Hi, we need a hollow joint actuator with a strain wave gear, for small research arms and humanoid wrists. The buyer is a state agency that equips university labs by tender, 1,500 joints a year. Its inspectors will measure samples against our offer, so the figures have to hold on the bench. Its own technicians do the repairs, and they must be able to open the electronics without calibrating the joint again.

The joint runs on 48 V and gives 2.3 N m at 54 rpm continuously, drawing no more than 25 W, and 6.3 N m for moments. That means 2.3 kg held at 100 mm from the axis, and the joint is the moving link's only bearing. It must know its output angle at switch-on, to 0.001 degrees. Keep it within 45 mm across, 50 mm long without plugs, and 190 g. A 5.5 mm cable bundle runs through the middle. Power and CAN pass from joint to joint, three in a row, at up to 2 A each. The labs are dry, but no grease may reach the cables or the links. Their stop button cuts the 48 V.

The links exist already and are aluminium. The fixed one has a 31 mm hole and eight M2 screws on a 36.5 mm circle. The moving one has a 15.8 mm spigot, 0.5 mm tall, with ten M2 screws and ten 1.6 mm pins in turn on a 20 mm circle. Remember what we are: a small precision turning and grinding shop. We have no moulds or press tools, and we can't cut gear teeth or wind motors.

The designer's answer:

**What the brief fixes**

- Rated output is 2.3 N m × 5.65 rad/s = 13 W. With 25 W drawn, 12 W becomes heat.
- The peak of 6.3 N m is 63 N at 100 mm. It passes through every joint from the gear to both links.
- The fixed link's M2 threads on 36.5 mm, with 0.75 mm of metal outside them, make the body 40 mm across.

**Everything round one hole**

1. **One coaxial stack:** output bearing, gear, motor, encoders, boards. The alternative is a motor beside the gear. The 32 mm gear leaves it 13 mm of the 45 allowed, 12 inside a thin housing, so a rotor of about 7 mm. Torque goes with diameter squared times length, so it would need 6 × (19/7)² = 44 mm of magnets. With 8.6 mm of cover and lugs behind it, that exceeds 50 mm.

2. **The bore sets the diameters from inside out.** The bore is 6.5 mm. A still tube would serve the cables, but this one turns with the output (see 8) and is 8 mm outside. The rotor shaft clears it by 0.2 mm a side with an 8.4 mm bore, and its rear journal is 10 mm.

**Gear and motor**

3. **Ratio 101** (202 and 204 teeth). I assume 60% gear efficiency. The motor then needs 2.3 / 101 / 0.6 = 0.038 N m at 5,454 rpm. A ratio of 51 would need 0.075 N m, half as much again as the 0.05 N m motor chosen. The stack would be 3 mm longer, which with its housing and shaft adds roughly 18 g to the joint's 170 g and leaves almost nothing of the mass allowance.

4. **A short cup on a 24.2 mm pitch circle, rated at 2.8 N m.** A short cup on a 20 mm circle gives at best 2.8 × (20/24.2)² = 1.9 N m, which is too little. A full-length one would carry 1.9 / 0.7 = 2.7 N m, but beside the same boss its diaphragm would have only 1.7 mm a side to flex in. A full-length cup on 24.2 mm would carry 4 N m, which the rated duty doesn't need. The diaphragm has 3.8 mm a side between the 16 mm boss and the 23.6 mm bore, and thins from 0.2 to 0.12 mm. I estimate 270 MPa in it at the peak torque, against about 500 that the steel endures.

5. **Frameless motor, 33 mm stator, 6 mm stack, 150 rpm/V.** At 48 V it idles at 7,200 rpm, above the 5,454 needed. A speed constant of 150 rpm/V is 0.064 N m/A, so the peak takes 6.3 / 101 / 0.6 / 0.064 = 1.6 A.

**Carrying 6.3 N m without play**

6. **Screws by friction, dowels as backing.** At a friction of 0.15:
   - Cup to flange: six M2 at 0.54 N m pull 1,350 N each. 6 × 1,350 × 0.15 × 6.1 mm = 7.4 N m.
   - Circular spline to gear housing: six M1.6 at 0.2 N m pull 625 N each. 6 × 625 × 0.15 × 14.2 mm = 8.0 N m.
   - Gear housing to front ring: two 2 mm dowels on 36 mm take 6.3 / 0.036 = 175 N each even with no help from the screws, or 55 MPa on 1.6 mm of the front ring.

   Each of these dowels is driven into one piece and set in retaining compound in the other.

7. **Crossed rollers at the output.** Forty 2 mm rollers on a 26.5 mm circle take radial, axial and tilting load in one row. Two 25 × 32 × 4 ball bearings would push the gear back by about 5 mm, still within the 50 mm, but would carry tilt over centres only 4 mm apart. The raceways are ground straight into flange and front ring. A separate race ring closes the outer V, so the rollers go in without a loading plug. The V's split stays 0.1 mm open. Sorted rollers and the race ring's ground foot set the preload.

**Knowing the angle, and keeping it through a repair**

8. **Both encoders at the rear, on one reader.** The centre tube brings the output's angle back through the rotor. A reader at the front would need leads past the greased gear and the motor. Two concentric magnetic rings face their sensors across 0.4 mm. At 19 bits one step is 360 / 524,288 = 0.0007 degrees.

9. **The rear plate has its own four screws and a dowel.** The cover has four others. It comes off alone, and the reader doesn't move.

**Rotor, heat and grease**

10. **Rotor bearings** are 12 × 18 × 4 in front and a flanged 10 × 15 × 4 behind, preloaded by a 9 N wave spring. Both have C3 clearance, because pressing them on uses some up. The front one's outer ring is bonded in, since warm aluminium would lose a press fit.

11. **Heat goes into the link.** The grooved housing has about 0.005 m² of surface. At 10 W/m²K and 40 K that sheds at most 2 W of the 12. The outer three grooves at each end are only 0.5 mm deep, because screws run under them. The middle six are 1.4 mm. Thermistors on winding and bridge lower the torque if the link can't take the rest.

12. **Grease** is held by a lip seal on the flange, one between shaft and tube, an O-ring behind the hub, sealed bearings and sealant on the gear housing's faces.

**Boards and leads**

13. Two round boards, 1.5 mm apart, carry controller and drive. Three phase leads and two thermistor leads pass a sleeved slot in the rear plate to a keyed plug. Two bus sockets have four 2 A ways a pole, so 8 A. They sit 1.6 mm off centre, so the cover fits one way only.

**How the pieces are made**

At 1,500 a year without dies, the metal pieces are cut from bar or tube, apart from one laser-cut ring.

- Front ring, flange, race ring: 100Cr6, turned, raceways hardened and ground.
- Rotor shaft: 42CrMo4, its three journals ground in one holding.
- Gear housing, bearing plate, centre tube: 7075-T6, turned.
- Motor housing, rear plate, cover, magnet hub: 6061-T6, turned, milled where needed.
- Clamp ring: 301 spring strip, laser-cut. Spacers: brass. Tail bush: acetal.
- Boards: FR4.
- Bought: gear set, motor, encoder, bearings, rollers, seals, spring, connectors, pins and screws.

**Order of assembly**

1. Drive dowels and pin into the gear housing; lay in the race ring.
2. Hold the flange on a mandrel, fill in the rollers, and close with the front ring and four short screws. Check the bearing's drag now, before the gear goes in.
3. Screw on the cup with its clamp ring; add the circular spline.
4. Build the rotor with its bearing plate, ease the cam into the cup, and screw down.
5. Guide the motor housing and its bonded stator over the rotor; fit four long rim screws.
6. Add spring, rear plate, magnet hub and its code ring.
7. Push the centre tube in from the front; bond its code ring to a gauge.
8. Fit reader, boards and motor plug; calibrate; close the cover.

For service, the hub and the output's code ring take a removable compound.

**Check against the brief**

| Target | Verdict |
|---|---|
| 45 mm across, 50 mm long | Met: 40 and 43 mm over the lugs |
| 190 g | Met: 170 g |
| 5.5 mm bundle | Met: 6.5 mm bore throughout |
| 48 V, cut by the stop button | Missed at the stop: motor and connectors are rated for 48 V, but without it the joint doesn't hold a load, and nothing yet slows its fall below 54 × 150 / 101 = 80 rpm, where the rail passes 54 V and the controller shorts the phases |
| 2.3 N m continuous, 2.3 kg at 100 mm | Gear and motor ratings cover it; temperature to be tested on an aluminium link |
| 6.3 N m for moments | To be tested for cup and motor; the gear's screws hold 7.4 N m or more, and dowels back the rim joint |
| 54 rpm | To be tested under load; 71 rpm idle |
| 25 W | To be tested, and tight: the motor shaft alone gives 0.038 × 571 = 22 W, and the 10 V supply takes up to 1 W, which leaves 2 W for the losses in motor, bridge and tube seal. These have to be worked out with the motor's maker before release; if they come to more, we need a more efficient gear set or motor |
| 0.001 degrees at switch-on | Missed as accuracy: one step is 0.0007 degrees, but accuracy depends on the calibration, which can't correct the tube's 0.045 mm of play a side in the tail bush, and 0.001 degrees is only 0.0001 mm at the sensor. Before we make our offer, the buyer must say whether 0.001 degrees will do as the step, with the accuracy as tested. |
| Three joints in a row | The contacts carry 8 A against 6 A; the drive board's copper is to be tested |
| Only bearing of the link | To be tested for tilt |
| No grease outside | To be tested |
| Electronics open without calibration | Met: cover and boards come off once the onward leads are drawn out, and the reader stays put; a new controller board may need the calibration data loaded, and where the technicians get these must be settled before release |
| Links | Met: both patterns. Fixed: 31 mm boss, eight M2 threads on 36.5 mm. Moving: 15.8 mm recess, 0.6 mm deep for the 0.5 mm spigot, with ten M2 threads and ten 1.6 mm holes on 20 mm |
| 1,500 a year, no dies or moulds | Met for tooling; the shop's hours are not worked out |

There is no brake, so a loaded joint can turn back when the stop button cuts the supply, and 2.3 kg can drop on a hand. Before release, the drive board still needs switches that short the motor's phases when unpowered, and a test must show that the load then sinks too slowly to hurt. Their type, the supply that holds them open in service and their heat have still to be worked out. While 2.3 N m sinks steadily they carry at most 2.3 / 101 / 0.064 = 0.36 A, but in a stop from 54 rpm the motor first generates 5,454 / 150 = 36 V. Above the drive board they have 2.1 mm of height. The model below doesn't have these switches yet.

Trade-offs that I accept:
- The tube seal rubs at rotor speed, π × 8 mm × 92 turns a second = 2.3 m/s. Its drag and wear need a test.
- Seats true within 0.01 mm depend on being cut in one holding.
- Gear set, motor, encoder, rollers, lip seals and spring are made to order.
- Onward leads must be threaded through the bore before their plug is fitted. They also run through cover and boards, so a technician must take that plug off again to remove these.

design.py (build123d, millimetres) builds the pieces and their assembly, and ends with product, the parts list, where each made piece names the folder of its shop programs. Its other words: bodies: what moves as one, the first standing still; joins: how the copies of a body hold; joints: a tree, each at 0 in the pose drawn; flexible: thin and springy; couples: gears, screws, belts and cables; cables: drawn only; order: each copy with the way it comes from, and how far; show: about six seconds of the product at work; stands: false if it is held, hung or bolted down; mounted: what a wall, door or bench holds; bends: pressed aside as the other moves; part_of: the larger machine; yearly: how many are made in a year; spec: the ratings, loads, sizes and flows of such a product; drives: what moves each axis; tools: tool points with their payload; unit: two parts of one bought reducer or screw; tolerances: datums, sizes and fits that matter, by piece. Part 1 of 2:

FILE: design.py
"""Hollow strain wave joint actuator, size 40: 48 V, 101 to 1, 2.3 N m.

Each piece is built about its own z axis, with z running from the output toward the cover.
A turned section is two lists of corners from front to rear: (diameter, z) or (diameter, z, chamfer).
"""
import math

from build123d import *


# ---- Ratings
RATIO = 101
RATED_NM, PEAK_NM, RATED_RPM = 2.3, 6.3, 54
LEVER = 0.1  # m, at which the torques are taken as loads on the flange

# ---- Fits and edges
SLIP = 0.01  # off the shaft of a pilot
BOND, CLOSE_BOND = 0.04, 0.02  # the play of a bonded seat, and of one that also locates
PRESS = 0.08  # on the plastic bush
TIGHT = 0.01  # on the journals and the dowels
SEAL_GRIP, LIP_GRIP = 0.2, 0.3  # on the diameters of a lip seal: in its seat, and on its shaft
SEAM = 0.12  # chamfer on each side of an outer seam
EDGE, FIN_EDGE = 0.2, 0.08
LEAD = 0.3  # lead-in of a seat

# ---- Screws, DIN 912: thread, pitch, tap drill, clearance hole, head diameter, hexagon
M1_4 = dict(d=1.4, pitch=0.3, drill=1.1, clear=1.6, head=2.6, key=1.3)
M1_6 = dict(d=1.6, pitch=0.35, drill=1.25, clear=1.8, head=3.0, key=1.5)
M2 = dict(d=2.0, pitch=0.4, drill=1.6, clear=2.2, head=3.8, key=1.5)
COUNTERBORE_D, HEAD_ROOM = 2.8, 1.5  # for an M1.4 head
LONG_SCREW_L, SHORT_SCREW_L, HUB_SCREW_L, READER_SCREW_L, SPLINE_SCREW_L, CUP_SCREW_L = 10, 5, 3, 3, 8, 5
LOW_HEAD = (2.5, 0.5)  # M1.4 pan head, JCIS 10-70 type 2
DOWEL_D, DOWEL_L, DOWELS, DOWEL_SUNK = 2, 6, 2, 0.2  # ISO 8734, a pair in each joint that carries the output's torque
PIN_D, PIN_L, PIN_WALL, PIN_SLIT, PIN_PLAY = 1, 4, 0.2, 0.15, 0.1  # ISO 8752
DRILL_POINT, DOWEL_DRILL = 118, 1.85

# ---- Body
BODY_D = 40
FLANGE_PROUD, BOSS_D, BOSS_L, RIM_L = 1.1, 31, 2.9, 2.9
GEAR_HOUSING_L, MOTOR_HOUSING_L, REAR_PLATE_L, COVER_L = 5.1, 18.7, 3.7, 6.6
RIM_PCD, RIM_SCREWS = 36.5, 8
MOUNT_ANGLE = 180 / RIM_SCREWS  # the M2 mounting holes lie midway between the rim screws
RIM_DOWEL_PCD, RIM_DOWEL_ANGLE, RIM_DOWEL_DEPTH, RIM_DOWEL_HOLE_L = 36, 12, 1.8, 2.3  # blind in the front ring
PIN_ANGLE, PIN_HOLE_L = 102, 2.5  # the pin that clocks the motor housing
MOTOR_PILOT_D = 33.6
SCALLOP_W, SCALLOP_FLARE = 3.0, 0.5
GROOVES, GROOVE_W, GROOVE_PITCH, GROOVE_START = 12, 0.9, 1.42, 1.3
SHALLOW_GROOVES, SHALLOW, DEEP = 3, 0.5, 1.4  # shallow at each end, over the screws
LUGS, LUG_W, LUG_H, LUG_ANGLE, LUG_R = 6, 3.8, 2.0, 15, 0.4
LUG_DEPTH = 3.0

# ---- Output flange and centre tube
FLANGE_D, OUTPUT_PCD, OUTPUT_HOLES, OUTPUT_ANGLE = 23.5, 20, 10, 27
PIN_HOLE_D, COUNTERSINK_D = 1.6, 2.3
NOSE_D, NOSE_L = 22.9, 0.5  # the cone that opens the seal's lip
OUTPUT_THREAD_L, OUTPUT_HOLE_L = 2.8, 3.6
HUB_D, HUB_SUNK, BORE_D = 15.8, 0.6, 6.5
HUB_PCD, HUB_ANGLE, HUB_SPREAD = 12, -15.5, 36  # two pairs of screws, each HUB_SPREAD off the line at HUB_ANGLE
HUB_L, TUBE_D, TAIL_D, TUBE_ROOM = 2.2, 8.0, 7.5, 8.2
TUBE_CONE_Z, TUBE_CONE_L = 29.5, 1.0  # from the tail up to the tube: it opens the lip of the tube seal
O_RING_CORD, O_RING_SQUEEZE, O_RING_SEAT_L = 0.6, 0.2, 0.8  # O-ring 8 x 0.6 behind the hub

# ---- Crossed roller bearing
ROLLERS, ROLLER_D, ROLLER_L, ROLLER_PCD = 40, 2.0, 1.94, 26.5
RACE_Z, RACE_GAP, RACE_SPLIT = 4.8, 0.25, 0.2  # middle of the V; half the gap between the lands; the split behind the middle
RACE_RELIEF_W, RACE_RELIEF_D = 0.5, 23.4
RACE_RING_D, RACE_RING_L, RACE_BODY_L, RACE_FOOT_BORE = 32, 3.1, 2.2, 30.4
RACE_OPEN = 0.1  # the split stays open: the rims seat on each other, and the race ring's foot is ground to suit the rollers' preload
FLANGE_L, FLANGE_SHOULDER = 6.4, 3.3
LIP_L, LIP_D, OUTPUT_SEAL_W = 0.6, 23.8, 1.4

# ---- Strain wave set, short cup
MODULE = 0.12  # also how far the cam pushes the cup out at its lobes
CUP_PITCH_D, SPLINE_PITCH_D = MODULE * 2 * RATIO, MODULE * 2 * (RATIO + 1)
SPLINE_D, SPLINE_W, SPLINE_Z, SPLINE_PCD, SPLINE_SCREWS = 32, 4, 10.5, 28.4, 6
SPLINE_ANGLE, DOWEL_ANGLE = 15, 90  # the screws' heads lie between the motor's coils, and each dowel midway between two screws
SPLINE_DOWEL_HOLE_D = 2.1  # the rim alone centres the spline, and compound then fills the play round the dowels
CUP_Z, CUP_BORE, CUP_WALL, CUP_CORNER_R, CUP_ROOM_D = 5.4, 23.6, 0.15, 0.3, 24.8
DIAPHRAGM_T, DIAPHRAGM_ROOT_T, DIAPHRAGM_TAPER_L = 0.12, 0.2, 1.0
CUP_BOSS_D, CUP_BOSS_L, CUP_PCD, CUP_SCREWS, CLAMP_RING_L = 16, 1.6, 12.2, 6, 1.2
CAM_D, CAM_BORE, CAM_RECESS_D, CAM_RECESS_L = 18, 13, 16.6, 0.5  # CAM_D is the mean of the oval's two axes
WAVE_RING_T, WAVE_BALLS = 0.55, 23

# ---- Rotor shaft and its bearings
FRONT_BEARING = dict(bore=12, outer=18, width=4, ball=1.6, balls=15)  # 6701-2RS, clearance C3 for its pressed inner ring
REAR_BEARING = dict(bore=10, outer=15, width=4, ball=1.2, balls=15)  # F6700-2RS, clearance C3 likewise
REAR_FLANGE_D, REAR_FLANGE_L = 16.5, 0.8
SHAFT_BORE, COLLAR_D, COLLAR_L, SHOULDER_D, SHOULDER_L = 8.4, 14.6, 0.8, 13.4, 0.5
TUBE_SEAL_D, TUBE_SEAL_W = 11.5, 1.6
PLATE_L, PLATE_RECESS_D, PLATE_RECESS_L, PLATE_LIP_D, HUB_WALL = 1.3, 25, 0.4, 16.6, 1.0
SPRING_D, SPRING_BORE, SPRING_T, SPRING_L, SPRING_FREE_L = 17.2, 15.2, 0.2, 0.7, 1.3

# ---- Frameless motor
STATOR_D, STATOR_BORE, STACK_L, STACK_Z, END_TURNS = 33, 19.6, 6, 19.6, 2.0
SLOTS, YOKE_T, TOOTH_W, SHOE_T, SLOT_MOUTH = 12, 1.6, 2.6, 0.6, 1.0
COIL_IN, COIL_OUT, COIL_GAP = 10.5, 14.3, 0.4
POLES, AIR_GAP, MAGNET_T, MAGNET_GAP, ROTOR_BORE = 14, 0.3, 1.8, 0.5, 11
WINDING_ROOM_D = 31
THERMISTOR = (1.2, 1.4, 0.8)

# ---- Dual ring encoder
MOTOR_RING = dict(bore=15.8, outer=20.4, width=0.9)
OUTPUT_RING_D, OUTPUT_RING_L, OUTPUT_COLLAR_D, OUTPUT_COLLAR_L = 14, 0.5, 8.8, 1.7
RING_SLEEVE_D, RING_SLEEVE_L, RING_WEB_L, RING_PILOT_L, RING_PILOT_BORE, RING_ROOM_D = 11.4, 0.5, 0.8, 0.7, 14.8, 21.6
PULLER_PCD, PULLER_HOLES = 13.1, 2
READER_D, READER_BORE, READER_T, READER_PCD, READER_SCREWS, READER_ANGLE = 27.9, 9.6, 0.8, 25, 3, 60
READER_RELIEF_D, READER_RELIEF_W = 28.3, 0.5  # undercut in the corner of the seat, so that the reader's square edge lies flat
SENSOR, SENSOR_GAP = (2.0, 3.0, 0.6), 0.4
READER_SOCKET, READER_PLUG, READER_PLUG_Y = (4.7, 2.6, 0.8), (3.4, 1.6, 0.7), -9.3  # Molex SlimStack 502426-0810 and its plug, 1 high when mated

# ---- Rear plate, boards and cover
REAR_SPIGOT_L, REAR_HUB_D, ENCODER_ROOM_D = 2.0, 18, 28
REAR_PCD, REAR_SCREWS, REAR_ANGLE, REAR_SCREW_SEAT = 34.5, 4, 22.5, 1.6
REAR_DOWEL_PCD, REAR_DOWEL_ANGLE = 35, 67.5
COVER_PILOT_D, COVER_PILOT_L, COVER_PLAY, COVER_SEAM = 38.4, 0.6, 0.02, 0.05
COVER_PCD, COVER_SCREWS, COVER_SCREW_SUNK = 36, 4, 3.4
COVER_BORE, COVER_T, COVER_BOSS_R, COVER_FILLET = 36, 0.8, 2.2, 1.7
TAIL_HUB_D, BUSH_D, BUSH_L, BUSH_SUNK, BUSH_PLAY = 12, 9.8, 3.8, 2.0, 0.18  # pressing it in closes half of the play
BOARD_PLAY, BOARD_HOLE_D, BOARD_T, BOARD_PCD, BOARD_SCREWS, BOARD_ANGLE = 0.3, 8.6, 0.8, 31, 4, 45
LEAD_NOTCH_X, LEAD_NOTCH_W, LEAD_NOTCH_R = 11.8, 7.0, 1.0
SPACER_D, SPACER_L, STACK_PLUG_Y = 3.2, 1.5, 9.6  # as high as the stacking connector
LEADS, LEAD_D, LEAD_PITCH, LEAD_X = 5, 0.6, 0.8, 13.4
LEAD_SLOT_X, LEAD_SLOT_L, LEAD_SLOT_W = 13.2, 10, 3.0
SLEEVE_WALL, SLEEVE_L, SLEEVE_AHEAD = 0.3, 6, 2.2
BUS_SOCKET, BUS_WAYS = (12.1, 3.25, 4.2), 10  # Samtec Micro Mate T1M-10
BUS_SOCKET_X, BUS_SOCKET_Y = -1.6, 11.8  # off centre, so that the cover goes over the sockets one way only
WINDOW, WINDOW_R = (13.4, 4.5), 1.1
MOTOR_SOCKET, MOTOR_SOCKET_X = (2.8, 6.2, 1.75), 7.7  # Hirose DF52-5S-0.8H
MOTOR_PLUG, MOTOR_PLUG_IN = (4.0, 5.0, 1.15), 2.2  # Hirose DF52-5P-0.8C
STACK_SOCKET, STACK_PLUG, STACK_RIB = (7.6, 5.0, 1.15), (6.4, 2.8, 1.15), (5.0, 1.0, 0.8)  # Molex SlimStack 54722-0204 and 55560-0201
PAD, PAD_X = (8.2, 12, 1.5), -10.0  # the transistors press 0.4 into it

# ---- Stations behind the output face
RIM_Z = FLANGE_PROUD + BOSS_L
GEAR_HOUSING_Z = RIM_Z + RIM_L
MOTOR_HOUSING_Z = GEAR_HOUSING_Z + GEAR_HOUSING_L
REAR_PLATE_Z = MOTOR_HOUSING_Z + MOTOR_HOUSING_L
COVER_Z = REAR_PLATE_Z + REAR_PLATE_L + COVER_PILOT_L  # the face that the cover seats on
REAR_FACE_Z = REAR_PLATE_Z + REAR_PLATE_L + COVER_L
RACE_RING_Z = RACE_Z + RACE_SPLIT
HUB_SEAT_Z = HUB_SUNK + HUB_L
PLATE_Z = SPLINE_Z + SPLINE_W
SHAFT_Z, COLLAR_Z = SPLINE_Z + CAM_RECESS_L, PLATE_Z - CAM_RECESS_L
FRONT_BEARING_Z = COLLAR_Z + COLLAR_L + SHOULDER_L
ROTOR_Z = FRONT_BEARING_Z + FRONT_BEARING["width"]
WINDING_END_Z = STACK_Z + STACK_L + END_TURNS
REAR_BEARING_Z = STACK_Z + STACK_L + 0.4
SPRING_Z = REAR_BEARING_Z + REAR_FLANGE_L
MAGNET_HUB_Z = REAR_BEARING_Z + REAR_BEARING["width"]
MOTOR_RING_Z = MAGNET_HUB_Z + RING_SLEEVE_L + RING_WEB_L
OUTPUT_RING_Z = MOTOR_RING_Z + MOTOR_RING["width"] - OUTPUT_RING_L
READER_Z = MOTOR_RING_Z + MOTOR_RING["width"] + SENSOR_GAP + SENSOR[2]
DRIVE_BOARD_Z = COVER_Z + BOARD_T + SPACER_L
DRIVE_TOP_Z = DRIVE_BOARD_Z + BOARD_T
CEILING_Z = REAR_FACE_Z - COVER_T

# ---- Sizes that follow
VEE = ROLLER_D / math.sqrt(2)  # from the rollers' circle to the root of each V
VEE_MOUTH = VEE - RACE_GAP
INNER_LAND_D, OUTER_LAND_D, VEE_ROOT_D = ROLLER_PCD - 2 * RACE_GAP, ROLLER_PCD + 2 * RACE_GAP, ROLLER_PCD + 2 * VEE
RELIEF_MOUTH_D = ROLLER_PCD - 2 * VEE + RACE_RELIEF_W
HUB_SCREW_ANGLES = [HUB_ANGLE + side + way * HUB_SPREAD for side in (0, 180) for way in (-1, 1)]
GROOVE_PLACES = [(GROOVE_START + k * GROOVE_PITCH, DEEP if SHALLOW_GROOVES <= k < GROOVES - SHALLOW_GROOVES else SHALLOW) for k in range(GROOVES)]
HOUSING_THREAD_L, HOUSING_HOLE_L = 4.1, 4.7
BONDED_DOWEL_HOLE = DOWEL_D + TIGHT + CLOSE_BOND  # the compound fills the play that takes up the error of the holes' places
COVER_H = REAR_FACE_Z - COVER_Z
SKIRT_L = COVER_PILOT_L - COVER_SEAM
CEILING_H = COVER_H - COVER_T
MOTOR_PLUG_X = MOTOR_SOCKET_X + MOTOR_SOCKET[0] / 2 - MOTOR_PLUG_IN
ON_BASE, FROM_NOSE = (Align.CENTER, Align.CENTER, Align.MIN), (Align.MIN, Align.CENTER, Align.MIN)


# ---- Shared sketches and features
def half_section(outside, inside, blends=()):
    """The half section of a turned piece, with its chamfers; a blend is (corner, radius)."""
    corners = outside + inside[::-1]
    with BuildSketch(Plane.XZ) as section:
        Polygon(*[(d / 2, z) for d, z, *_ in corners], align=None)
        for d, z, *size in corners:
            if size:
                chamfer(section.vertices().sort_by_distance((d / 2, z))[0], size[0])
        for (d, z), radius in blends:
            fillet(section.vertices().sort_by_distance((d / 2, z))[0], radius)
    return section.sketch


def polar(diameter, angle):
    return diameter / 2 * math.cos(math.radians(angle)), diameter / 2 * math.sin(math.radians(angle))


def ring_of(diameter, count, start=0):
    return [polar(diameter, start + 360 * k / count) for k in range(count)]


def point_length(d):
    return d / 2 / math.tan(math.radians(DRILL_POINT / 2))


def blind_hole(drill, depth, finished_d=0, finished_l=0):
    """A drilled hole along +z with its point, and the length that is reamed, or tapped to its major diameter."""
    with BuildPart() as hole:
        Cylinder(drill / 2, depth, align=ON_BASE)
        with Locations((0, 0, depth)):
            Cone(drill / 2, 0, point_length(drill), align=ON_BASE)
        if finished_d:
            Cylinder(finished_d / 2, finished_l, align=ON_BASE)
    return hole.part


def oval(diameter, lift=MODULE):
    """A circle that the cam has sprung out along x and in along y."""
    with BuildSketch() as outline:
        Ellipse(diameter / 2 + lift, diameter / 2 - lift)
    return outline.sketch


# Every second rim screw is short and holds the output bearing together; the others run on into the motor housing
LONG_RIM_HOLES, SHORT_RIM_HOLES = ring_of(RIM_PCD, RIM_SCREWS)[::2], ring_of(RIM_PCD, RIM_SCREWS)[1::2]
RIM_DOWEL_HOLES, PIN_PLACE = ring_of(RIM_DOWEL_PCD, DOWELS, RIM_DOWEL_ANGLE), polar(RIM_PCD, PIN_ANGLE)
SPLINE_HOLES, SPLINE_DOWEL_HOLES = ring_of(SPLINE_PCD, SPLINE_SCREWS, SPLINE_ANGLE), ring_of(SPLINE_PCD, DOWELS, SPLINE_ANGLE + DOWEL_ANGLE)
REAR_HOLES, REAR_DOWEL_PLACE = ring_of(REAR_PCD, REAR_SCREWS, REAR_ANGLE), polar(REAR_DOWEL_PCD, REAR_DOWEL_ANGLE)
BUS_SOCKET_PLACES = [(BUS_SOCKET_X, way * BUS_SOCKET_Y) for way in (1, -1)]


# ---- Output bearing
FLANGE_OUTSIDE = [(NOSE_D, 0), (FLANGE_D, NOSE_L), (FLANGE_D, FLANGE_SHOULDER), (INNER_LAND_D, FLANGE_SHOULDER), (INNER_LAND_D, FLANGE_L, SEAM)]
O_RING_SEAT_D, O_RING_SEAT_Z = TUBE_D + 2 * O_RING_CORD * (1 - O_RING_SQUEEZE), HUB_SEAT_Z + O_RING_SEAT_L
FLANGE_INSIDE = [(HUB_D, 0, EDGE), (HUB_D, HUB_SEAT_Z), (O_RING_SEAT_D, HUB_SEAT_Z, EDGE), (O_RING_SEAT_D, O_RING_SEAT_Z), (TUBE_ROOM, O_RING_SEAT_Z), (TUBE_ROOM, CUP_Z),
                 (CUP_BOSS_D, CUP_Z), (CUP_BOSS_D, FLANGE_L, SEAM)]
FLANGE_VEE = [(INNER_LAND_D, RACE_Z - VEE_MOUTH), (RELIEF_MOUTH_D, RACE_Z - RACE_RELIEF_W / 2), (RACE_RELIEF_D, RACE_Z - RACE_RELIEF_W / 2),
              (RACE_RELIEF_D, RACE_Z + RACE_RELIEF_W / 2), (RELIEF_MOUTH_D, RACE_Z + RACE_RELIEF_W / 2), (INNER_LAND_D, RACE_Z + VEE_MOUTH)]


def make_output_flange():
    with BuildPart() as flange:
        revolve(half_section(FLANGE_OUTSIDE, FLANGE_INSIDE), Axis.Z)
        revolve(half_section(FLANGE_VEE, []), Axis.Z, mode=Mode.SUBTRACT)  # inner raceway
        with PolarLocations(OUTPUT_PCD / 2, OUTPUT_HOLES, OUTPUT_ANGLE):
            add(blind_hole(M2["drill"], OUTPUT_HOLE_L, M2["d"], OUTPUT_THREAD_L), mode=Mode.SUBTRACT)
            Cone(COUNTERSINK_D / 2, 0, COUNTERSINK_D / 2, align=ON_BASE, mode=Mode.SUBTRACT)
        with PolarLocations(OUTPUT_PCD / 2, OUTPUT_HOLES, OUTPUT_ANGLE + 180 / OUTPUT_HOLES):
            add(blind_hole(PIN_HOLE_D, OUTPUT_HOLE_L), mode=Mode.SUBTRACT)
        with Locations(*[polar(HUB_PCD, angle) for angle in HUB_SCREW_ANGLES]):
            Hole(M1_4["d"] / 2)
        with PolarLocations(CUP_PCD / 2, CUP_SCREWS, HUB_ANGLE):
            Hole(M2["d"] / 2)
        with PolarLocations(CUP_PCD / 2, DOWELS, HUB_ANGLE + DOWEL_ANGLE):
            Hole(BONDED_DOWEL_HOLE / 2)
    return flange.part


FRONT_RING_L = BOSS_L + RIM_L
FRONT_VEE_Z, FRONT_SPLIT_Z = RACE_Z - FLANGE_PROUD, RACE_RING_Z - RACE_OPEN - FLANGE_PROUD
FRONT_RING_OUTSIDE = [(BOSS_D, 0, EDGE), (BOSS_D, BOSS_L), (BODY_D, BOSS_L, EDGE), (BODY_D, FRONT_RING_L, EDGE)]
FRONT_RING_INSIDE = [(LIP_D, 0), (LIP_D, LIP_L), (OUTER_LAND_D, LIP_L), (OUTER_LAND_D, FRONT_VEE_Z - VEE_MOUTH),
                     (VEE_ROOT_D + 2 * (RACE_SPLIT - RACE_OPEN), FRONT_SPLIT_Z), (RACE_RING_D, FRONT_SPLIT_Z), (RACE_RING_D, FRONT_RING_L, LEAD)]


def scalloped_rim():
    with BuildSketch() as rim:
        Circle(BODY_D / 2)
        with PolarLocations(RIM_PCD / 2 + SCALLOP_W, RIM_SCREWS):
            SlotCenterToCenter(2 * SCALLOP_W, SCALLOP_W, mode=Mode.SUBTRACT)
        fillet([v for v in rim.vertices() if math.hypot(v.X, v.Y) > BODY_D / 2 - EDGE], SCALLOP_FLARE)
    return rim.sketch


def make_front_ring():
    with BuildPart() as ring:
        revolve(half_section(FRONT_RING_OUTSIDE, FRONT_RING_INSIDE), Axis.Z)
        with BuildSketch(Plane.XY.offset(BOSS_L)) as scallops:
            Circle(BODY_D / 2 + 1)
            add(scalloped_rim(), mode=Mode.SUBTRACT)
        extrude(scallops.sketch, HEAD_ROOM, mode=Mode.SUBTRACT)
        with PolarLocations(RIM_PCD / 2, RIM_SCREWS):
            Hole(M1_4["clear"] / 2)
        with PolarLocations(RIM_PCD / 2, RIM_SCREWS, MOUNT_ANGLE):
            Hole(M2["d"] / 2)
        with Locations(Plane.XY.offset(FRONT_RING_L)), Locations(*RIM_DOWEL_HOLES):
            Hole(DOWEL_DRILL / 2, RIM_DOWEL_HOLE_L)
            Hole(BONDED_DOWEL_HOLE / 2, RIM_DOWEL_DEPTH)
    return ring.part


RACE_RING_OUTSIDE = [(RACE_RING_D - SLIP, 0, EDGE), (RACE_RING_D - SLIP, RACE_RING_L, EDGE)]
RACE_RING_INSIDE = [(VEE_ROOT_D - 2 * RACE_SPLIT, 0), (OUTER_LAND_D, VEE_MOUTH - RACE_SPLIT), (OUTER_LAND_D, RACE_BODY_L, EDGE),
                    (RACE_FOOT_BORE, RACE_BODY_L), (RACE_FOOT_BORE, RACE_RING_L)]


def make_race_ring():
    with BuildPart() as ring:  # rear half of the outer raceway, and the gear housing's pilot; its foot stands outside the spline's screws
        revolve(half_section(RACE_RING_OUTSIDE, RACE_RING_INSIDE), Axis.Z)
    return ring.part


def make_roller():
    with BuildPart() as roller:
        Cylinder(ROLLER_D / 2 - 0.002, ROLLER_L)
        chamfer(roller.edges().filter_by(GeomType.CIRCLE), SEAM)
    return roller.part


def lip_seal(shaft, outer, width):
    """Lip seal without a spring, open toward +z, as it is before fitting."""
    r, h = (shaft - LIP_GRIP) / 2, (outer + SEAL_GRIP - shaft + LIP_GRIP) / 2
    with BuildPart() as seal:
        with BuildSketch(Plane.XZ):
            Polygon(*[(r + a * h, b * width) for a, b in [(0.25, 0), (0.88, 0), (1, 0.15), (1, 1), (0.7, 1), (0.7, 0.32), (0.42, 0.32), (0.22, 0.95), (0, 0.85), (0, 0.7)]], align=None)
        revolve(axis=Axis.Z)
    return seal.part


def make_output_seal():
    return lip_seal(FLANGE_D, OUTER_LAND_D, OUTPUT_SEAL_W)


def make_tube_seal():
    return lip_seal(TUBE_D, TUBE_SEAL_D, TUBE_SEAL_W)


def make_o_ring():
    with BuildPart() as ring:
        Torus((TUBE_D + O_RING_CORD) / 2, O_RING_CORD / 2)
    return ring.part


TUBE_L = REAR_FACE_Z + LUG_H - EDGE - HUB_SUNK
TUBE_CONE = TUBE_CONE_Z - HUB_SUNK
TUBE_OUTSIDE = [(HUB_D - SLIP, 0), (HUB_D - SLIP, HUB_L, LEAD), (TUBE_D, HUB_L), (TUBE_D, TUBE_CONE), (TAIL_D, TUBE_CONE + TUBE_CONE_L), (TAIL_D, TUBE_L, EDGE)]
TUBE_INSIDE = [(BORE_D, 0, EDGE), (BORE_D, TUBE_L, SEAM)]


def make_centre_tube():
    with BuildPart() as tube:  # the hub, and the tube that carries the output's angle back to the encoder
        revolve(half_section(TUBE_OUTSIDE, TUBE_INSIDE), Axis.Z)
        with Locations(*[polar(HUB_PCD, angle) for angle in HUB_SCREW_ANGLES]):
            Cylinder(M1_4["clear"] / 2, HUB_L, align=ON_BASE, mode=Mode.SUBTRACT)
            Cylinder(COUNTERBORE_D / 2, M1_4["d"], align=ON_BASE, mode=Mode.SUBTRACT)
    return tube.part


# ---- Reducer
RACE_PILOT_L = RACE_RING_Z + RACE_RING_L - GEAR_HOUSING_Z
SPLINE_SEAT = SPLINE_Z - GEAR_HOUSING_Z
GEAR_SPIGOT_END = PLATE_Z + PLATE_L - GEAR_HOUSING_Z
MOUNT_RELIEF_D = M2["clear"]  # room for the tips of the link's screws
GEAR_HOUSING_OUTSIDE = [(BODY_D, 0, SEAM), (BODY_D, GEAR_HOUSING_L, SEAM), (MOTOR_PILOT_D - SLIP, GEAR_HOUSING_L), (MOTOR_PILOT_D - SLIP, GEAR_SPIGOT_END, EDGE)]
GEAR_HOUSING_INSIDE = [(RACE_RING_D, 0, SEAM), (RACE_RING_D, RACE_PILOT_L), (CUP_ROOM_D, RACE_PILOT_L), (CUP_ROOM_D, SPLINE_SEAT, EDGE),
                       (SPLINE_D, SPLINE_SEAT), (SPLINE_D, GEAR_SPIGOT_END, LEAD)]


def make_gear_housing():
    with BuildPart() as housing:
        revolve(half_section(GEAR_HOUSING_OUTSIDE, GEAR_HOUSING_INSIDE), Axis.Z)
        with Locations(*LONG_RIM_HOLES):
            Hole(M1_4["clear"] / 2)
        with Locations(*SHORT_RIM_HOLES):
            Hole(M1_4["drill"] / 2)
            Hole(M1_4["d"] / 2, HOUSING_THREAD_L)
        with PolarLocations(RIM_PCD / 2, RIM_SCREWS, MOUNT_ANGLE):
            Hole(MOUNT_RELIEF_D / 2)
        with Locations(*SPLINE_HOLES):
            Hole(M1_6["d"] / 2)
        with Locations(*SPLINE_DOWEL_HOLES, *RIM_DOWEL_HOLES):
            Hole(DOWEL_D / 2)
        with Locations(PIN_PLACE):
            Hole(PIN_D / 2)
    return housing.part


def make_circular_spline():
    outer, bore = SPLINE_D - SLIP, SPLINE_PITCH_D + BOND
    with BuildPart() as spline:  # 204 teeth, drawn as a smooth face
        revolve(half_section([(outer, 0, LEAD), (outer, SPLINE_W, LEAD)], [(bore, 0, EDGE), (bore, SPLINE_W, EDGE)]), Axis.Z)
        with Locations(*SPLINE_HOLES):
            Hole(M1_6["clear"] / 2)
        with Locations(*SPLINE_DOWEL_HOLES):
            Hole(SPLINE_DOWEL_HOLE_D / 2)
    return spline.part


CUP_HOLES, CUP_DOWEL_HOLES = ring_of(CUP_PCD, CUP_SCREWS), ring_of(CUP_PCD, DOWELS, DOWEL_ANGLE)


def make_flexspline():
    boss, outer, teeth = CUP_BOSS_D - SLIP, CUP_BORE + 2 * CUP_WALL, SPLINE_Z - CUP_Z
    root, thinning, thin = CUP_BOSS_L - DIAPHRAGM_ROOT_T, (DIAPHRAGM_ROOT_T - DIAPHRAGM_T) / 2, CUP_BOSS_D + 2 * DIAPHRAGM_TAPER_L
    wall = CUP_BOSS_L + 2 * CUP_CORNER_R
    outside = [(boss, 0, EDGE), (boss, root), (thin, root + thinning), (outer, root + thinning), (outer, wall)]
    inside = [(TUBE_ROOM, 0), (TUBE_ROOM, CUP_BOSS_L), (boss, CUP_BOSS_L), (thin, CUP_BOSS_L - thinning), (CUP_BORE, CUP_BOSS_L - thinning), (CUP_BORE, wall)]
    blends = [(outside[1], CUP_CORNER_R), (outside[3], CUP_CORNER_R + CUP_WALL), (inside[4], CUP_CORNER_R)]
    with BuildPart() as cup:  # as the cam flexes it; 202 teeth, drawn as a smooth band
        revolve(half_section(outside, inside, blends), Axis.Z)  # the diaphragm thickens toward the boss
        loft([Plane.XY.offset(wall) * oval(outer, 0), Plane.XY.offset(teeth) * oval(outer)])
        loft([Plane.XY.offset(wall) * oval(CUP_BORE, 0), Plane.XY.offset(teeth) * oval(CUP_BORE)], mode=Mode.SUBTRACT)
        with BuildSketch(Plane.XY.offset(teeth)):
            add(oval(CUP_PITCH_D - BOND))
            add(oval(CUP_BORE), mode=Mode.SUBTRACT)
        extrude(amount=SPLINE_W)
        with Locations(*CUP_HOLES):
            Hole(M2["clear"] / 2)
        with Locations(*CUP_DOWEL_HOLES):
            Hole(DOWEL_D / 2)
    return cup.part


def make_clamp_ring():
    with BuildPart() as ring:
        with BuildSketch():
            Circle(CUP_BOSS_D / 2)
            Circle(SHAFT_BORE / 2, mode=Mode.SUBTRACT)
            with Locations(*CUP_HOLES, *CUP_DOWEL_HOLES):
                Circle(M2["clear"] / 2, mode=Mode.SUBTRACT)
        extrude(amount=CLAMP_RING_L)
    return ring.part


def make_wave_generator():
    outer = CUP_BORE - SLIP
    with BuildPart() as generator:  # the ground cam with its flexible bearing, matched to the cup; cam, rings and balls are one piece
        with BuildSketch():
            add(oval(outer))
            add(oval(outer - 2 * WAVE_RING_T), mode=Mode.SUBTRACT)
            add(oval(CAM_D + 2 * WAVE_RING_T))
            Circle(CAM_RECESS_D / 2, mode=Mode.SUBTRACT)
        extrude(amount=SPLINE_W)
        front, rear = CAM_RECESS_L, SPLINE_W - CAM_RECESS_L
        revolve(half_section([(CAM_RECESS_D, front), (CAM_RECESS_D, rear)], [(CAM_BORE, front), (CAM_BORE, rear, EDGE)]), Axis.Z)
        track = oval((CAM_D + outer) / 2).wire()
        with Locations(*[track.position_at(k / WAVE_BALLS) + (0, 0, SPLINE_W / 2) for k in range(WAVE_BALLS)]):
            Sphere((outer - CAM_D) / 4 - WAVE_RING_T + 0.1)
    return generator.part


# ---- Rotor
CAM_SEAT, FRONT_JOURNAL, ROTOR_SEAT, REAR_JOURNAL = (z - SHAFT_Z for z in (COLLAR_Z, FRONT_BEARING_Z, ROTOR_Z - EDGE, REAR_BEARING_Z))
CAM_JOURNAL_D, FRONT_JOURNAL_D, REAR_JOURNAL_D = CAM_BORE + TIGHT, FRONT_BEARING["bore"] + TIGHT, REAR_BEARING["bore"] + TIGHT
SHAFT_L = MOTOR_RING_Z - SHAFT_Z
SHAFT_OUTSIDE = [(CAM_JOURNAL_D, 0, LEAD), (CAM_JOURNAL_D, CAM_SEAT), (COLLAR_D, CAM_SEAT), (COLLAR_D, CAM_SEAT + COLLAR_L), (SHOULDER_D, CAM_SEAT + COLLAR_L), (SHOULDER_D, FRONT_JOURNAL),
                 (FRONT_JOURNAL_D, FRONT_JOURNAL), (FRONT_JOURNAL_D, ROTOR_SEAT, LEAD), (ROTOR_BORE - BOND, ROTOR_SEAT), (ROTOR_BORE - BOND, REAR_JOURNAL, SEAM),
                 (REAR_JOURNAL_D, REAR_JOURNAL), (REAR_JOURNAL_D, SHAFT_L, LEAD)]
SHAFT_INSIDE = [(TUBE_SEAL_D, 0, EDGE), (TUBE_SEAL_D, TUBE_SEAL_W), (SHAFT_BORE, TUBE_SEAL_W, EDGE), (SHAFT_BORE, SHAFT_L)]


def make_rotor_shaft():
    with BuildPart() as shaft:
        revolve(half_section(SHAFT_OUTSIDE, SHAFT_INSIDE), Axis.Z)
    return shaft.part


PLATE_LIP_L, PLATE_HUB_END = FRONT_BEARING_Z - PLATE_Z, ROTOR_Z - EDGE - PLATE_Z
PLATE_SEAT_D, PLATE_HUB_D = FRONT_BEARING["outer"] + CLOSE_BOND, FRONT_BEARING["outer"] + 2 * HUB_WALL  # bonded: warm aluminium would lose a press fit
PLATE_OUTSIDE = [(SPLINE_D - SLIP, 0, EDGE), (SPLINE_D - SLIP, PLATE_L, SEAM), (PLATE_HUB_D, PLATE_L), (PLATE_HUB_D, PLATE_HUB_END, EDGE)]
PLATE_INSIDE = [(PLATE_RECESS_D, 0), (PLATE_RECESS_D, PLATE_RECESS_L), (PLATE_LIP_D, PLATE_RECESS_L), (PLATE_LIP_D, PLATE_LIP_L),
                (PLATE_SEAT_D, PLATE_LIP_L), (PLATE_SEAT_D, PLATE_HUB_END, LEAD)]


def make_bearing_plate():
    with BuildPart() as plate:
        revolve(half_section(PLATE_OUTSIDE, PLATE_INSIDE), Axis.Z)
        with Locations(*SPLINE_HOLES):
            Hole(M1_6["clear"] / 2)
    return plate.part


def inner_ring(bore, outer, width, ball, balls):
    """Inner ring of a sealed ball bearing."""
    pitch = (bore + outer) / 2
    with BuildPart() as ring:
        revolve(half_section([(pitch - 0.8 * ball, 0), (pitch - 0.8 * ball, width)], [(bore, 0, EDGE), (bore, width, EDGE)]), Axis.Z)
        with Locations((0, 0, width / 2)), PolarLocations(pitch / 2, balls):  # the balls are part of this ring
            Sphere(ball / 2)
    return ring.part


def outer_ring(bore, outer, width, ball, balls, flanged=False):
    """Outer ring of a sealed ball bearing, with its track and both seals."""
    pitch = (bore + outer) / 2
    front = [(REAR_FLANGE_D, 0), (REAR_FLANGE_D, REAR_FLANGE_L), (outer, REAR_FLANGE_L)] if flanged else [(outer, 0, EDGE)]
    land, lip = pitch + 0.8 * ball, pitch - 0.7 * ball
    inside = [(land, 0), (land, 0.15), (lip, 0.15), (lip, 0.4), (land, 0.4), (land, width - 0.4), (lip, width - 0.4), (lip, width - 0.15), (land, width - 0.15), (land, width)]
    with BuildPart() as ring:
        revolve(half_section([*front, (outer, width, EDGE)], inside), Axis.Z)
        with Locations((0, 0, width / 2)):
            Torus(pitch / 2, ball / 2 + 0.01, mode=Mode.SUBTRACT)
    return ring.part


def make_wave_spring():
    rise = (SPRING_L - SPRING_T) / 2
    rims = [Edge.make_spline([(*polar(d, a), rise * (1 + math.cos(math.radians(3 * a)))) for a in range(0, 360, 10)], periodic=True) for d in (SPRING_BORE, SPRING_D)]
    with BuildPart() as spring:  # three waves at their working height, between the rear bearing's flange and the rear plate
        extrude(Face.make_surface_from_curves(*rims), amount=SPRING_T, dir=(0, 0, 1))
    return spring.part


# ---- Motor
def make_rotor():
    outer, lead_in = STATOR_BORE / 2 - AIR_GAP, STACK_Z - ROTOR_Z
    yoke_d, end = 2 * (outer - MAGNET_T), lead_in + STACK_L
    with BuildPart() as rotor:  # the nose bears on the front bearing's inner ring
        revolve(half_section([(SHOULDER_D, 0), (SHOULDER_D, lead_in), (yoke_d, lead_in), (yoke_d, end)], [(ROTOR_BORE, 0, EDGE), (ROTOR_BORE, end)]), Axis.Z)
        with BuildSketch(Plane.XY.offset(lead_in)):
            Circle(outer)
            Circle(yoke_d / 2, mode=Mode.SUBTRACT)
            with PolarLocations(outer, POLES):
                Rectangle(3 * MAGNET_T, MAGNET_GAP, mode=Mode.SUBTRACT)
        extrude(amount=STACK_L)
    return rotor.part


def make_stator():
    outer, inner = (STATOR_D - BOND) / 2, STATOR_BORE / 2
    with BuildPart() as stack:
        with BuildSketch():
            Circle(outer)
            Circle(outer - YOKE_T, mode=Mode.SUBTRACT)
            Circle(inner + SHOE_T)
            with PolarLocations((outer + inner - YOKE_T + SHOE_T) / 2, SLOTS):
                Rectangle(outer - inner - YOKE_T, TOOTH_W)
            Circle(inner, mode=Mode.SUBTRACT)
            with PolarLocations(inner, SLOTS, 180 / SLOTS):
                Rectangle(4 * SHOE_T, SLOT_MOUTH, mode=Mode.SUBTRACT)
        extrude(amount=STACK_L)
        chamfer(stack.edges().filter_by(GeomType.CIRCLE).group_by(SortBy.RADIUS)[-1], EDGE)
    return stack.part


def make_winding():
    with BuildPart() as coil:
        for r in (COIL_IN, COIL_OUT):
            with BuildSketch(Plane.YZ.offset(r)), Locations((0, STACK_L / 2)):
                RectangleRounded(2 * r * math.tan(math.pi / SLOTS) - COIL_GAP, STACK_L + 2 * END_TURNS, END_TURNS * 0.8)
        loft(ruled=True)
        Box(STATOR_D, TOOTH_W, STACK_L, align=ON_BASE, mode=Mode.SUBTRACT)
    with BuildPart() as winding:
        with PolarLocations(0, SLOTS):
            add(coil.part)
        with BuildSketch(Plane.XY.offset(STACK_L + END_TURNS / 4)):  # the links from coil to coil
            Circle(COIL_OUT - 1)
            Circle(COIL_OUT - 2, mode=Mode.SUBTRACT)
        extrude(amount=END_TURNS / 2)
    return winding.part


def make_thermistor():
    with BuildPart() as bead:
        Box(*THERMISTOR, align=ON_BASE)
        fillet(bead.edges().filter_by(Axis.Z), LEAD)
    return bead.part


STATOR_SEAT, MOTOR_PILOT_L = STACK_Z + STACK_L - MOTOR_HOUSING_Z, GEAR_SPIGOT_END - GEAR_HOUSING_L + EDGE
REAR_DOWEL_DEPTH, REAR_DOWEL_HOLE_L = DOWEL_L / 2, DOWEL_L / 2 + 0.6
MOTOR_HOUSING_OUTSIDE = [(BODY_D, 0, SEAM), (BODY_D, MOTOR_HOUSING_L, SEAM)]
MOTOR_HOUSING_INSIDE = [(MOTOR_PILOT_D, 0, LEAD), (MOTOR_PILOT_D, MOTOR_PILOT_L), (STATOR_D, MOTOR_PILOT_L + 2 * LEAD), (STATOR_D, STATOR_SEAT),
                        (WINDING_ROOM_D, STATOR_SEAT), (WINDING_ROOM_D, MOTOR_HOUSING_L, LEAD)]


def make_motor_housing():
    tapped = blind_hole(M1_4["drill"], HOUSING_HOLE_L, M1_4["d"], HOUSING_THREAD_L)
    with BuildPart() as housing:
        revolve(half_section(MOTOR_HOUSING_OUTSIDE, MOTOR_HOUSING_INSIDE), Axis.Z)
        with BuildSketch(Plane.XZ):
            for z, depth in GROOVE_PLACES:
                with Locations((BODY_D / 2, z)):
                    Rectangle(2 * depth, GROOVE_W, align=(Align.CENTER, Align.MIN))
        revolve(axis=Axis.Z, mode=Mode.SUBTRACT)
        fin_edges = housing.edges().filter_by(GeomType.CIRCLE).group_by(SortBy.RADIUS)[-1].sort_by(Axis.Z)[1:-1]
        chamfer(fin_edges, FIN_EDGE)  # broken by tumbling
        with Locations(*LONG_RIM_HOLES):
            add(tapped, mode=Mode.SUBTRACT)
        with Locations(PIN_PLACE):
            add(blind_hole(PIN_D + PIN_PLAY, PIN_HOLE_L), mode=Mode.SUBTRACT)
        with Locations((0, 0, MOTOR_HOUSING_L)):
            with Locations(*ring_of(COVER_PCD, COVER_SCREWS), *REAR_HOLES):
                add(tapped, rotation=(180, 0, 0), mode=Mode.SUBTRACT)
            with Locations(REAR_DOWEL_PLACE):
                add(blind_hole(DOWEL_DRILL, REAR_DOWEL_HOLE_L, DOWEL_D, REAR_DOWEL_DEPTH), rotation=(180, 0, 0), mode=Mode.SUBTRACT)
    return housing.part


# ---- Rear plate and encoder
SPRING_SEAT, RING_ROOM_FLOOR, READER_SEAT = (z - REAR_PLATE_Z for z in (SPRING_Z + SPRING_L, MAGNET_HUB_Z, READER_Z))
REAR_PLATE_END = REAR_PLATE_L + COVER_PILOT_L
REAR_PLATE_OUTSIDE = [(REAR_HUB_D, SPRING_SEAT, EDGE), (REAR_HUB_D, -REAR_SPIGOT_L), (WINDING_ROOM_D - SLIP, -REAR_SPIGOT_L, LEAD), (WINDING_ROOM_D - SLIP, 0),
                      (BODY_D, 0, SEAM), (BODY_D, REAR_PLATE_L, SEAM), (COVER_PILOT_D - COVER_PLAY, REAR_PLATE_L), (COVER_PILOT_D - COVER_PLAY, REAR_PLATE_END, SEAM)]
REAR_PLATE_INSIDE = [(REAR_BEARING["outer"], SPRING_SEAT, EDGE), (REAR_BEARING["outer"], RING_ROOM_FLOOR), (RING_ROOM_D, RING_ROOM_FLOOR), (RING_ROOM_D, READER_SEAT, SEAM),
                     (ENCODER_ROOM_D, READER_SEAT), (ENCODER_ROOM_D, REAR_PLATE_END, SEAM)]
BOARD_THREAD_L, BOARD_HOLE_L = 2.7, 3.2


def make_rear_plate():
    tapped = blind_hole(M1_4["drill"], BOARD_HOLE_L, M1_4["d"], BOARD_THREAD_L)
    with BuildPart() as plate:
        revolve(half_section(REAR_PLATE_OUTSIDE, REAR_PLATE_INSIDE), Axis.Z)
        with Locations((0, 0, READER_SEAT)):
            Cylinder(READER_RELIEF_D / 2, READER_RELIEF_W, align=ON_BASE, mode=Mode.SUBTRACT)
        with PolarLocations(COVER_PCD / 2, COVER_SCREWS):
            Hole(M1_4["clear"] / 2)
        with Locations((0, 0, REAR_PLATE_END)), Locations(*REAR_HOLES):  # its own screws, so that the cover comes off alone
            CounterBoreHole(M1_4["clear"] / 2, COUNTERBORE_D / 2, REAR_PLATE_END - REAR_SCREW_SEAT)
        with Locations(REAR_DOWEL_PLACE):  # a slip fit on the dowel that keeps the encoder's zero
            Hole(BONDED_DOWEL_HOLE / 2)
        with Locations((0, 0, REAR_PLATE_END)), PolarLocations(BOARD_PCD / 2, BOARD_SCREWS, BOARD_ANGLE):
            add(tapped, rotation=(180, 0, 0), mode=Mode.SUBTRACT)
        with Locations((0, 0, READER_SEAT)), PolarLocations(READER_PCD / 2, READER_SCREWS, READER_ANGLE):
            add(tapped, rotation=(180, 0, 0), mode=Mode.SUBTRACT)
        with BuildSketch(), Locations((LEAD_SLOT_X, 0)):  # way for the motor's leads and their plug
            SlotOverall(LEAD_SLOT_L, LEAD_SLOT_W, rotation=90)
        extrude(amount=REAR_PLATE_END, both=True, mode=Mode.SUBTRACT)
    return plate.part


def make_lead_sleeve():
    with BuildPart() as sleeve:  # flattened into the slot, where it keeps the leads off the metal
        with BuildSketch():
            SlotOverall(LEAD_SLOT_L, LEAD_SLOT_W, rotation=90)
            offset(amount=-SLEEVE_WALL, mode=Mode.SUBTRACT)
        extrude(amount=SLEEVE_L)
    return sleeve.part


RING_SEAT = RING_SLEEVE_L + RING_WEB_L
RING_HUB_OUTSIDE = [(RING_SLEEVE_D, 0), (RING_SLEEVE_D, RING_SLEEVE_L), (MOTOR_RING["outer"] - 1, RING_SLEEVE_L), (MOTOR_RING["outer"] - 1, RING_SEAT),
                    (MOTOR_RING["bore"] - BOND, RING_SEAT), (MOTOR_RING["bore"] - BOND, RING_SEAT + RING_PILOT_L, SEAM)]
RING_HUB_INSIDE = [(REAR_BEARING["bore"] + BOND, 0, EDGE), (REAR_BEARING["bore"] + BOND, RING_SEAT), (RING_PILOT_BORE, RING_SEAT), (RING_PILOT_BORE, RING_SEAT + RING_PILOT_L)]


def make_magnet_hub():
    with BuildPart() as hub:  # carries the motor's code ring
        revolve(half_section(RING_HUB_OUTSIDE, RING_HUB_INSIDE), Axis.Z)
        with PolarLocations(PULLER_PCD / 2, PULLER_HOLES):  # threads for a puller
            Hole(M1_4["d"] / 2)
    return hub.part


def make_motor_ring():
    bore, outer, width = MOTOR_RING.values()
    with BuildPart() as ring:
        revolve(half_section([(outer, 0), (outer, width)], [(bore, 0, SEAM), (bore, width)]), Axis.Z)
    return ring.part


def make_output_ring():
    end = OUTPUT_RING_L + OUTPUT_COLLAR_L
    with BuildPart() as ring:
        revolve(half_section([(OUTPUT_RING_D, 0), (OUTPUT_RING_D, OUTPUT_RING_L), (OUTPUT_COLLAR_D, OUTPUT_RING_L), (OUTPUT_COLLAR_D, end, SEAM)], [(TAIL_D + BOND, 0), (TAIL_D + BOND, end)]), Axis.Z)
    return ring.part


def make_reader():
    with BuildPart() as reader:  # its sensors face the rings; its plug is on the back
        with BuildSketch():
            Circle(READER_D / 2)
            Circle(READER_BORE / 2, mode=Mode.SUBTRACT)
            with Locations((LEAD_SLOT_X - LEAD_SLOT_W / 2 - LEAD, 0)):
                RectangleRounded(READER_D / 2, LEAD_SLOT_L + 2 * LEAD, LEAD_NOTCH_R, align=(Align.MIN, Align.CENTER), mode=Mode.SUBTRACT)
            with PolarLocations(READER_PCD / 2, READER_SCREWS, READER_ANGLE):
                Circle(M1_4["clear"] / 2, mode=Mode.SUBTRACT)
        extrude(amount=READER_T)
        with Locations((-(MOTOR_RING["bore"] + MOTOR_RING["outer"]) / 4, 0), ((READER_BORE + OUTPUT_RING_D) / 4, 0)):  # on opposite sides, out of each other's field
            Box(*SENSOR, align=(Align.CENTER, Align.CENTER, Align.MAX))
        with Locations((0, READER_PLUG_Y, READER_T)):
            Box(*READER_PLUG, align=ON_BASE)
    return reader.part


# ---- Boards
def cover_room(play=0):
    """The room for the boards, between the cover's four screw bosses, less so much a side."""
    with BuildSketch() as room:
        Circle(COVER_BORE / 2 - play)
        with PolarLocations(COVER_PCD / 2, COVER_SCREWS):
            Circle(COVER_BOSS_R + play, mode=Mode.SUBTRACT)
        fillet(room.vertices(), COVER_FILLET - play)
    return room.sketch


def make_board():
    """Both boards have this outline: notches for the cover's bosses, and a deep one for the motor's leads."""
    with BuildPart() as board:
        with BuildSketch():
            add(cover_room(BOARD_PLAY))
            Circle(BOARD_HOLE_D / 2, mode=Mode.SUBTRACT)
            with Locations((LEAD_NOTCH_X, 0)):
                RectangleRounded(COVER_BORE / 2, LEAD_NOTCH_W, LEAD_NOTCH_R, align=(Align.MIN, Align.CENTER), mode=Mode.SUBTRACT)
            with PolarLocations(BOARD_PCD / 2, BOARD_SCREWS, BOARD_ANGLE):
                Circle(M1_4["clear"] / 2, mode=Mode.SUBTRACT)
        extrude(amount=BOARD_T)
    return board.part


def make_controller_board():
    return make_board()


def make_drive_board():
    return make_board()


SPACER_OUTSIDE = [(SPACER_D, 0), (SPACER_D, SPACER_L)]
SPACER_INSIDE = [(M1_4["clear"], 0), (M1_4["clear"], SPACER_L)]


def make_board_spacer():
    with BuildPart() as spacer:
        revolve(half_section(SPACER_OUTSIDE, SPACER_INSIDE), Axis.Z)
    return spacer.part


def make_bus_socket():
    length, width, height = BUS_SOCKET
    with BuildPart() as socket:
        Box(length, width, height, align=ON_BASE)
        with Locations((0, 0, 1.2)):
            Box(length - 1.2, width - 1.0, height, align=ON_BASE, mode=Mode.SUBTRACT)
        with Locations((0, 0.35, 2.0)):  # key ways
            Box(length - 0.6, 0.7, height, align=ON_BASE, mode=Mode.SUBTRACT)
        with Locations((0, -0.3, 1.2)), GridLocations(1.0, 0, BUS_WAYS, 1):
            Box(0.2, 0.5, 2.2, align=ON_BASE)
    return socket.part


def motor_contacts():
    """The socket's blades, from the plug's nose along +x; they stand off its middle, so it goes in one way only."""
    with BuildPart() as blades, Locations((0, 0, EDGE)), GridLocations(0, LEAD_PITCH, 1, LEADS):
        Box(1.5, 0.2, 0.4, align=FROM_NOSE)
    return blades.part


def make_motor_socket():
    with BuildPart() as socket:  # open toward +x
        Box(*MOTOR_SOCKET, align=ON_BASE)
        with Locations((MOTOR_SOCKET[0] / 2 - MOTOR_PLUG_IN, 0, LEAD)):
            Box(*MOTOR_PLUG, align=FROM_NOSE, mode=Mode.SUBTRACT)
            add(motor_contacts())
    return socket.part

def make_motor_plug():
    with BuildPart() as plug:
        Box(*MOTOR_PLUG, align=FROM_NOSE)
        chamfer(plug.edges().group_by(Axis.X)[0], SEAM)
        add(motor_contacts(), mode=Mode.SUBTRACT)
    return plug.part


def make_stack_socket():
    with BuildPart() as socket:  # a trough round the rib that carries the contacts
        Box(*STACK_SOCKET, align=ON_BASE)
        with Locations((0, 0, SPACER_L - STACK_PLUG[2])):
            Box(*STACK_PLUG, align=ON_BASE, mode=Mode.SUBTRACT)
            Box(*STACK_RIB, align=ON_BASE)
    return socket.part


def make_stack_plug():
    with BuildPart() as plug:
        Box(*STACK_PLUG, align=ON_BASE)
        chamfer(plug.edges().group_by(Axis.Z)[0], EDGE)
        Box(*STACK_RIB, align=ON_BASE, mode=Mode.SUBTRACT)
    return plug.part


def make_reader_socket():
    with BuildPart() as socket:  # open toward the reader
        Box(*READER_SOCKET, align=ON_BASE)
        with Locations((0, 0, READER_Z + READER_T - COVER_Z + READER_SOCKET[2])):
            Box(*READER_PLUG, align=ON_BASE, mode=Mode.SUBTRACT)
    return socket.part


def make_gap_pad():
    with BuildPart() as pad:
        Box(*PAD, align=ON_BASE)
        fillet(pad.edges().filter_by(Axis.Z), 1)
    return pad.part


# ---- Cover
BUSH_SEAT = CEILING_H + BUSH_SUNK
COVER_OUTSIDE = [(BODY_D, -SKIRT_L, SEAM), (BODY_D, COVER_H + LUG_H)]
COVER_TURNED_BORE = COVER_PCD - 2 * COVER_BOSS_R - 2 * EDGE
COVER_INSIDE = [(COVER_PILOT_D, -SKIRT_L, SEAM), (COVER_PILOT_D, 0), (COVER_TURNED_BORE, 0), (COVER_TURNED_BORE, CEILING_H), (BUSH_D, CEILING_H, LEAD), (BUSH_D, BUSH_SEAT),
                (TUBE_ROOM, BUSH_SEAT), (TUBE_ROOM, COVER_H + LUG_H, LEAD)]


def lug_outlines():
    with BuildSketch() as lugs:
        with PolarLocations(BODY_D / 2, LUGS, LUG_ANGLE):
            RectangleRounded(2 * LUG_DEPTH, LUG_W, 1)
        Circle(BODY_D / 2, mode=Mode.INTERSECT)
        fillet([v for v in lugs.vertices() if math.hypot(v.X, v.Y) > BODY_D / 2 - EDGE], LUG_R)
    return lugs.sketch


def make_cover():
    with BuildPart() as cover:
        revolve(half_section(COVER_OUTSIDE, COVER_INSIDE), Axis.Z)
        extrude(cover_room(), CEILING_H, mode=Mode.SUBTRACT)
        with BuildSketch(Plane.XY.offset(COVER_H)) as between:
            Circle(BODY_D / 2 + 1)
            add(lug_outlines(), mode=Mode.SUBTRACT)
            Circle(TAIL_HUB_D / 2, mode=Mode.SUBTRACT)
        extrude(between.sketch, LUG_H, mode=Mode.SUBTRACT)
        with BuildSketch(Plane.XY.offset(CEILING_H)) as windows, Locations(*BUS_SOCKET_PLACES):
            RectangleRounded(*WINDOW, WINDOW_R)
        extrude(windows.sketch, COVER_T, mode=Mode.SUBTRACT)
        with Locations((0, 0, COVER_H)), PolarLocations(COVER_PCD / 2, COVER_SCREWS):
            CounterBoreHole(M1_4["clear"] / 2, COUNTERBORE_D / 2, COVER_SCREW_SUNK)
    return cover.part


BUSH_OUTSIDE = [(BUSH_D + PRESS, 0), (BUSH_D + PRESS, BUSH_L, LEAD)]
BUSH_INSIDE = [(TAIL_D + BUSH_PLAY, 0, LEAD), (TAIL_D + BUSH_PLAY, BUSH_L)]


def make_tail_bush():
    with BuildPart() as bush:  # the drive board shuts it in
        revolve(half_section(BUSH_OUTSIDE, BUSH_INSIDE), Axis.Z)
    return bush.part


def cap_screw(size, length):
    d = size["d"]
    with BuildPart() as screw:
        Cylinder(size["head"] / 2, d, align=ON_BASE)
        fillet(screw.edges().sort_by(Axis.Z)[-1], d / 6)
        Cylinder(d / 2, length, align=(Align.CENTER, Align.CENTER, Align.MAX))
        chamfer(screw.edges().sort_by(Axis.Z)[0], size["pitch"] / 2)
        with BuildSketch(Plane.XY.offset(d)):
            RegularPolygon(size["key"] / 2, 6, major_radius=False)
        extrude(amount=-0.6 * d, mode=Mode.SUBTRACT)
    return screw.part


def low_head_screw(size, length):
    d, (head, height) = size["d"], LOW_HEAD
    with BuildPart() as screw:
        Cylinder(head / 2, height, align=ON_BASE)
        fillet(screw.edges().sort_by(Axis.Z)[-1], height / 2)
        Cylinder(d / 2, length, align=(Align.CENTER, Align.CENTER, Align.MAX))
        chamfer(screw.edges().sort_by(Axis.Z)[0], size["pitch"] / 2)
        with BuildSketch(Plane.XY.offset(height)), PolarLocations(0, 2, angular_range=180):  # cross recess
            Rectangle(d, d / 4)
        extrude(amount=-height, taper=10, mode=Mode.SUBTRACT)
    return screw.part


def make_dowel():
    with BuildPart() as pin:
        Cylinder((DOWEL_D + TIGHT) / 2, DOWEL_L, align=ON_BASE)  # m6 is 0.002 to 0.008 over
        chamfer(pin.edges().filter_by(GeomType.CIRCLE), SEAM)
    return pin.part


def make_spring_pin():
    with BuildPart() as pin:  # as its hole has closed it
        revolve(half_section([(PIN_D + TIGHT, 0, SEAM), (PIN_D + TIGHT, PIN_L, SEAM)], [(PIN_D - 2 * PIN_WALL, 0), (PIN_D - 2 * PIN_WALL, PIN_L)]), Axis.Z)
        Box(PIN_D, PIN_SLIT, PIN_L, align=FROM_NOSE, mode=Mode.SUBTRACT)
    return pin.part


# ---- Assembly: the joint lies along y, with its output toward -y
LYING = Pos(0, 0, BODY_D / 2) * Rot(-90, 0, 0)


def at(z, x=0, y=0, turn=0):
    return LYING * Pos(x, y, z) * Rot(0, 0, turn)


if __name__ == "__main__":
    head_forward = Rot(180, 0, 0)
    roller, dowel, spacer, bus_socket = make_roller(), make_dowel(), make_board_spacer(), make_bus_socket()
    long_screw, short_screw, hub_screw = (cap_screw(M1_4, length) for length in (LONG_SCREW_L, SHORT_SCREW_L, HUB_SCREW_L))
    spline_screw, cup_screw, reader_screw = cap_screw(M1_6, SPLINE_SCREW_L), cap_screw(M2, CUP_SCREW_L), low_head_screw(M1_4, READER_SCREW_L)
    board_posts = ring_of(BOARD_PCD, BOARD_SCREWS, BOARD_ANGLE)
    assembly = Compound(children=[
        at(FLANGE_PROUD) * make_front_ring(),  # Front ring-1
        at(FLANGE_PROUD + LIP_L) * make_output_seal(),  # Output seal-1
        at(0) * make_output_flange(),  # Output flange-1
        *[at(RACE_Z, turn=360 * k / ROLLERS) * Pos(ROLLER_PCD / 2, 0, 0) * Rot(0, 45 * (-1) ** k, 0) * roller for k in range(ROLLERS)],  # Crossed bearing roller
        at(RACE_RING_Z) * make_race_ring(),  # Bearing race ring-1
        at(GEAR_HOUSING_Z) * make_gear_housing(),  # Gear housing-1
        *[at(GEAR_HOUSING_Z - RIM_DOWEL_DEPTH + DOWEL_SUNK, *p) * dowel for p in RIM_DOWEL_HOLES],  # Rim dowel
        *[at(RIM_Z + HEAD_ROOM, *p) * head_forward * short_screw for p in SHORT_RIM_HOLES],  # Bearing screw with thread lock
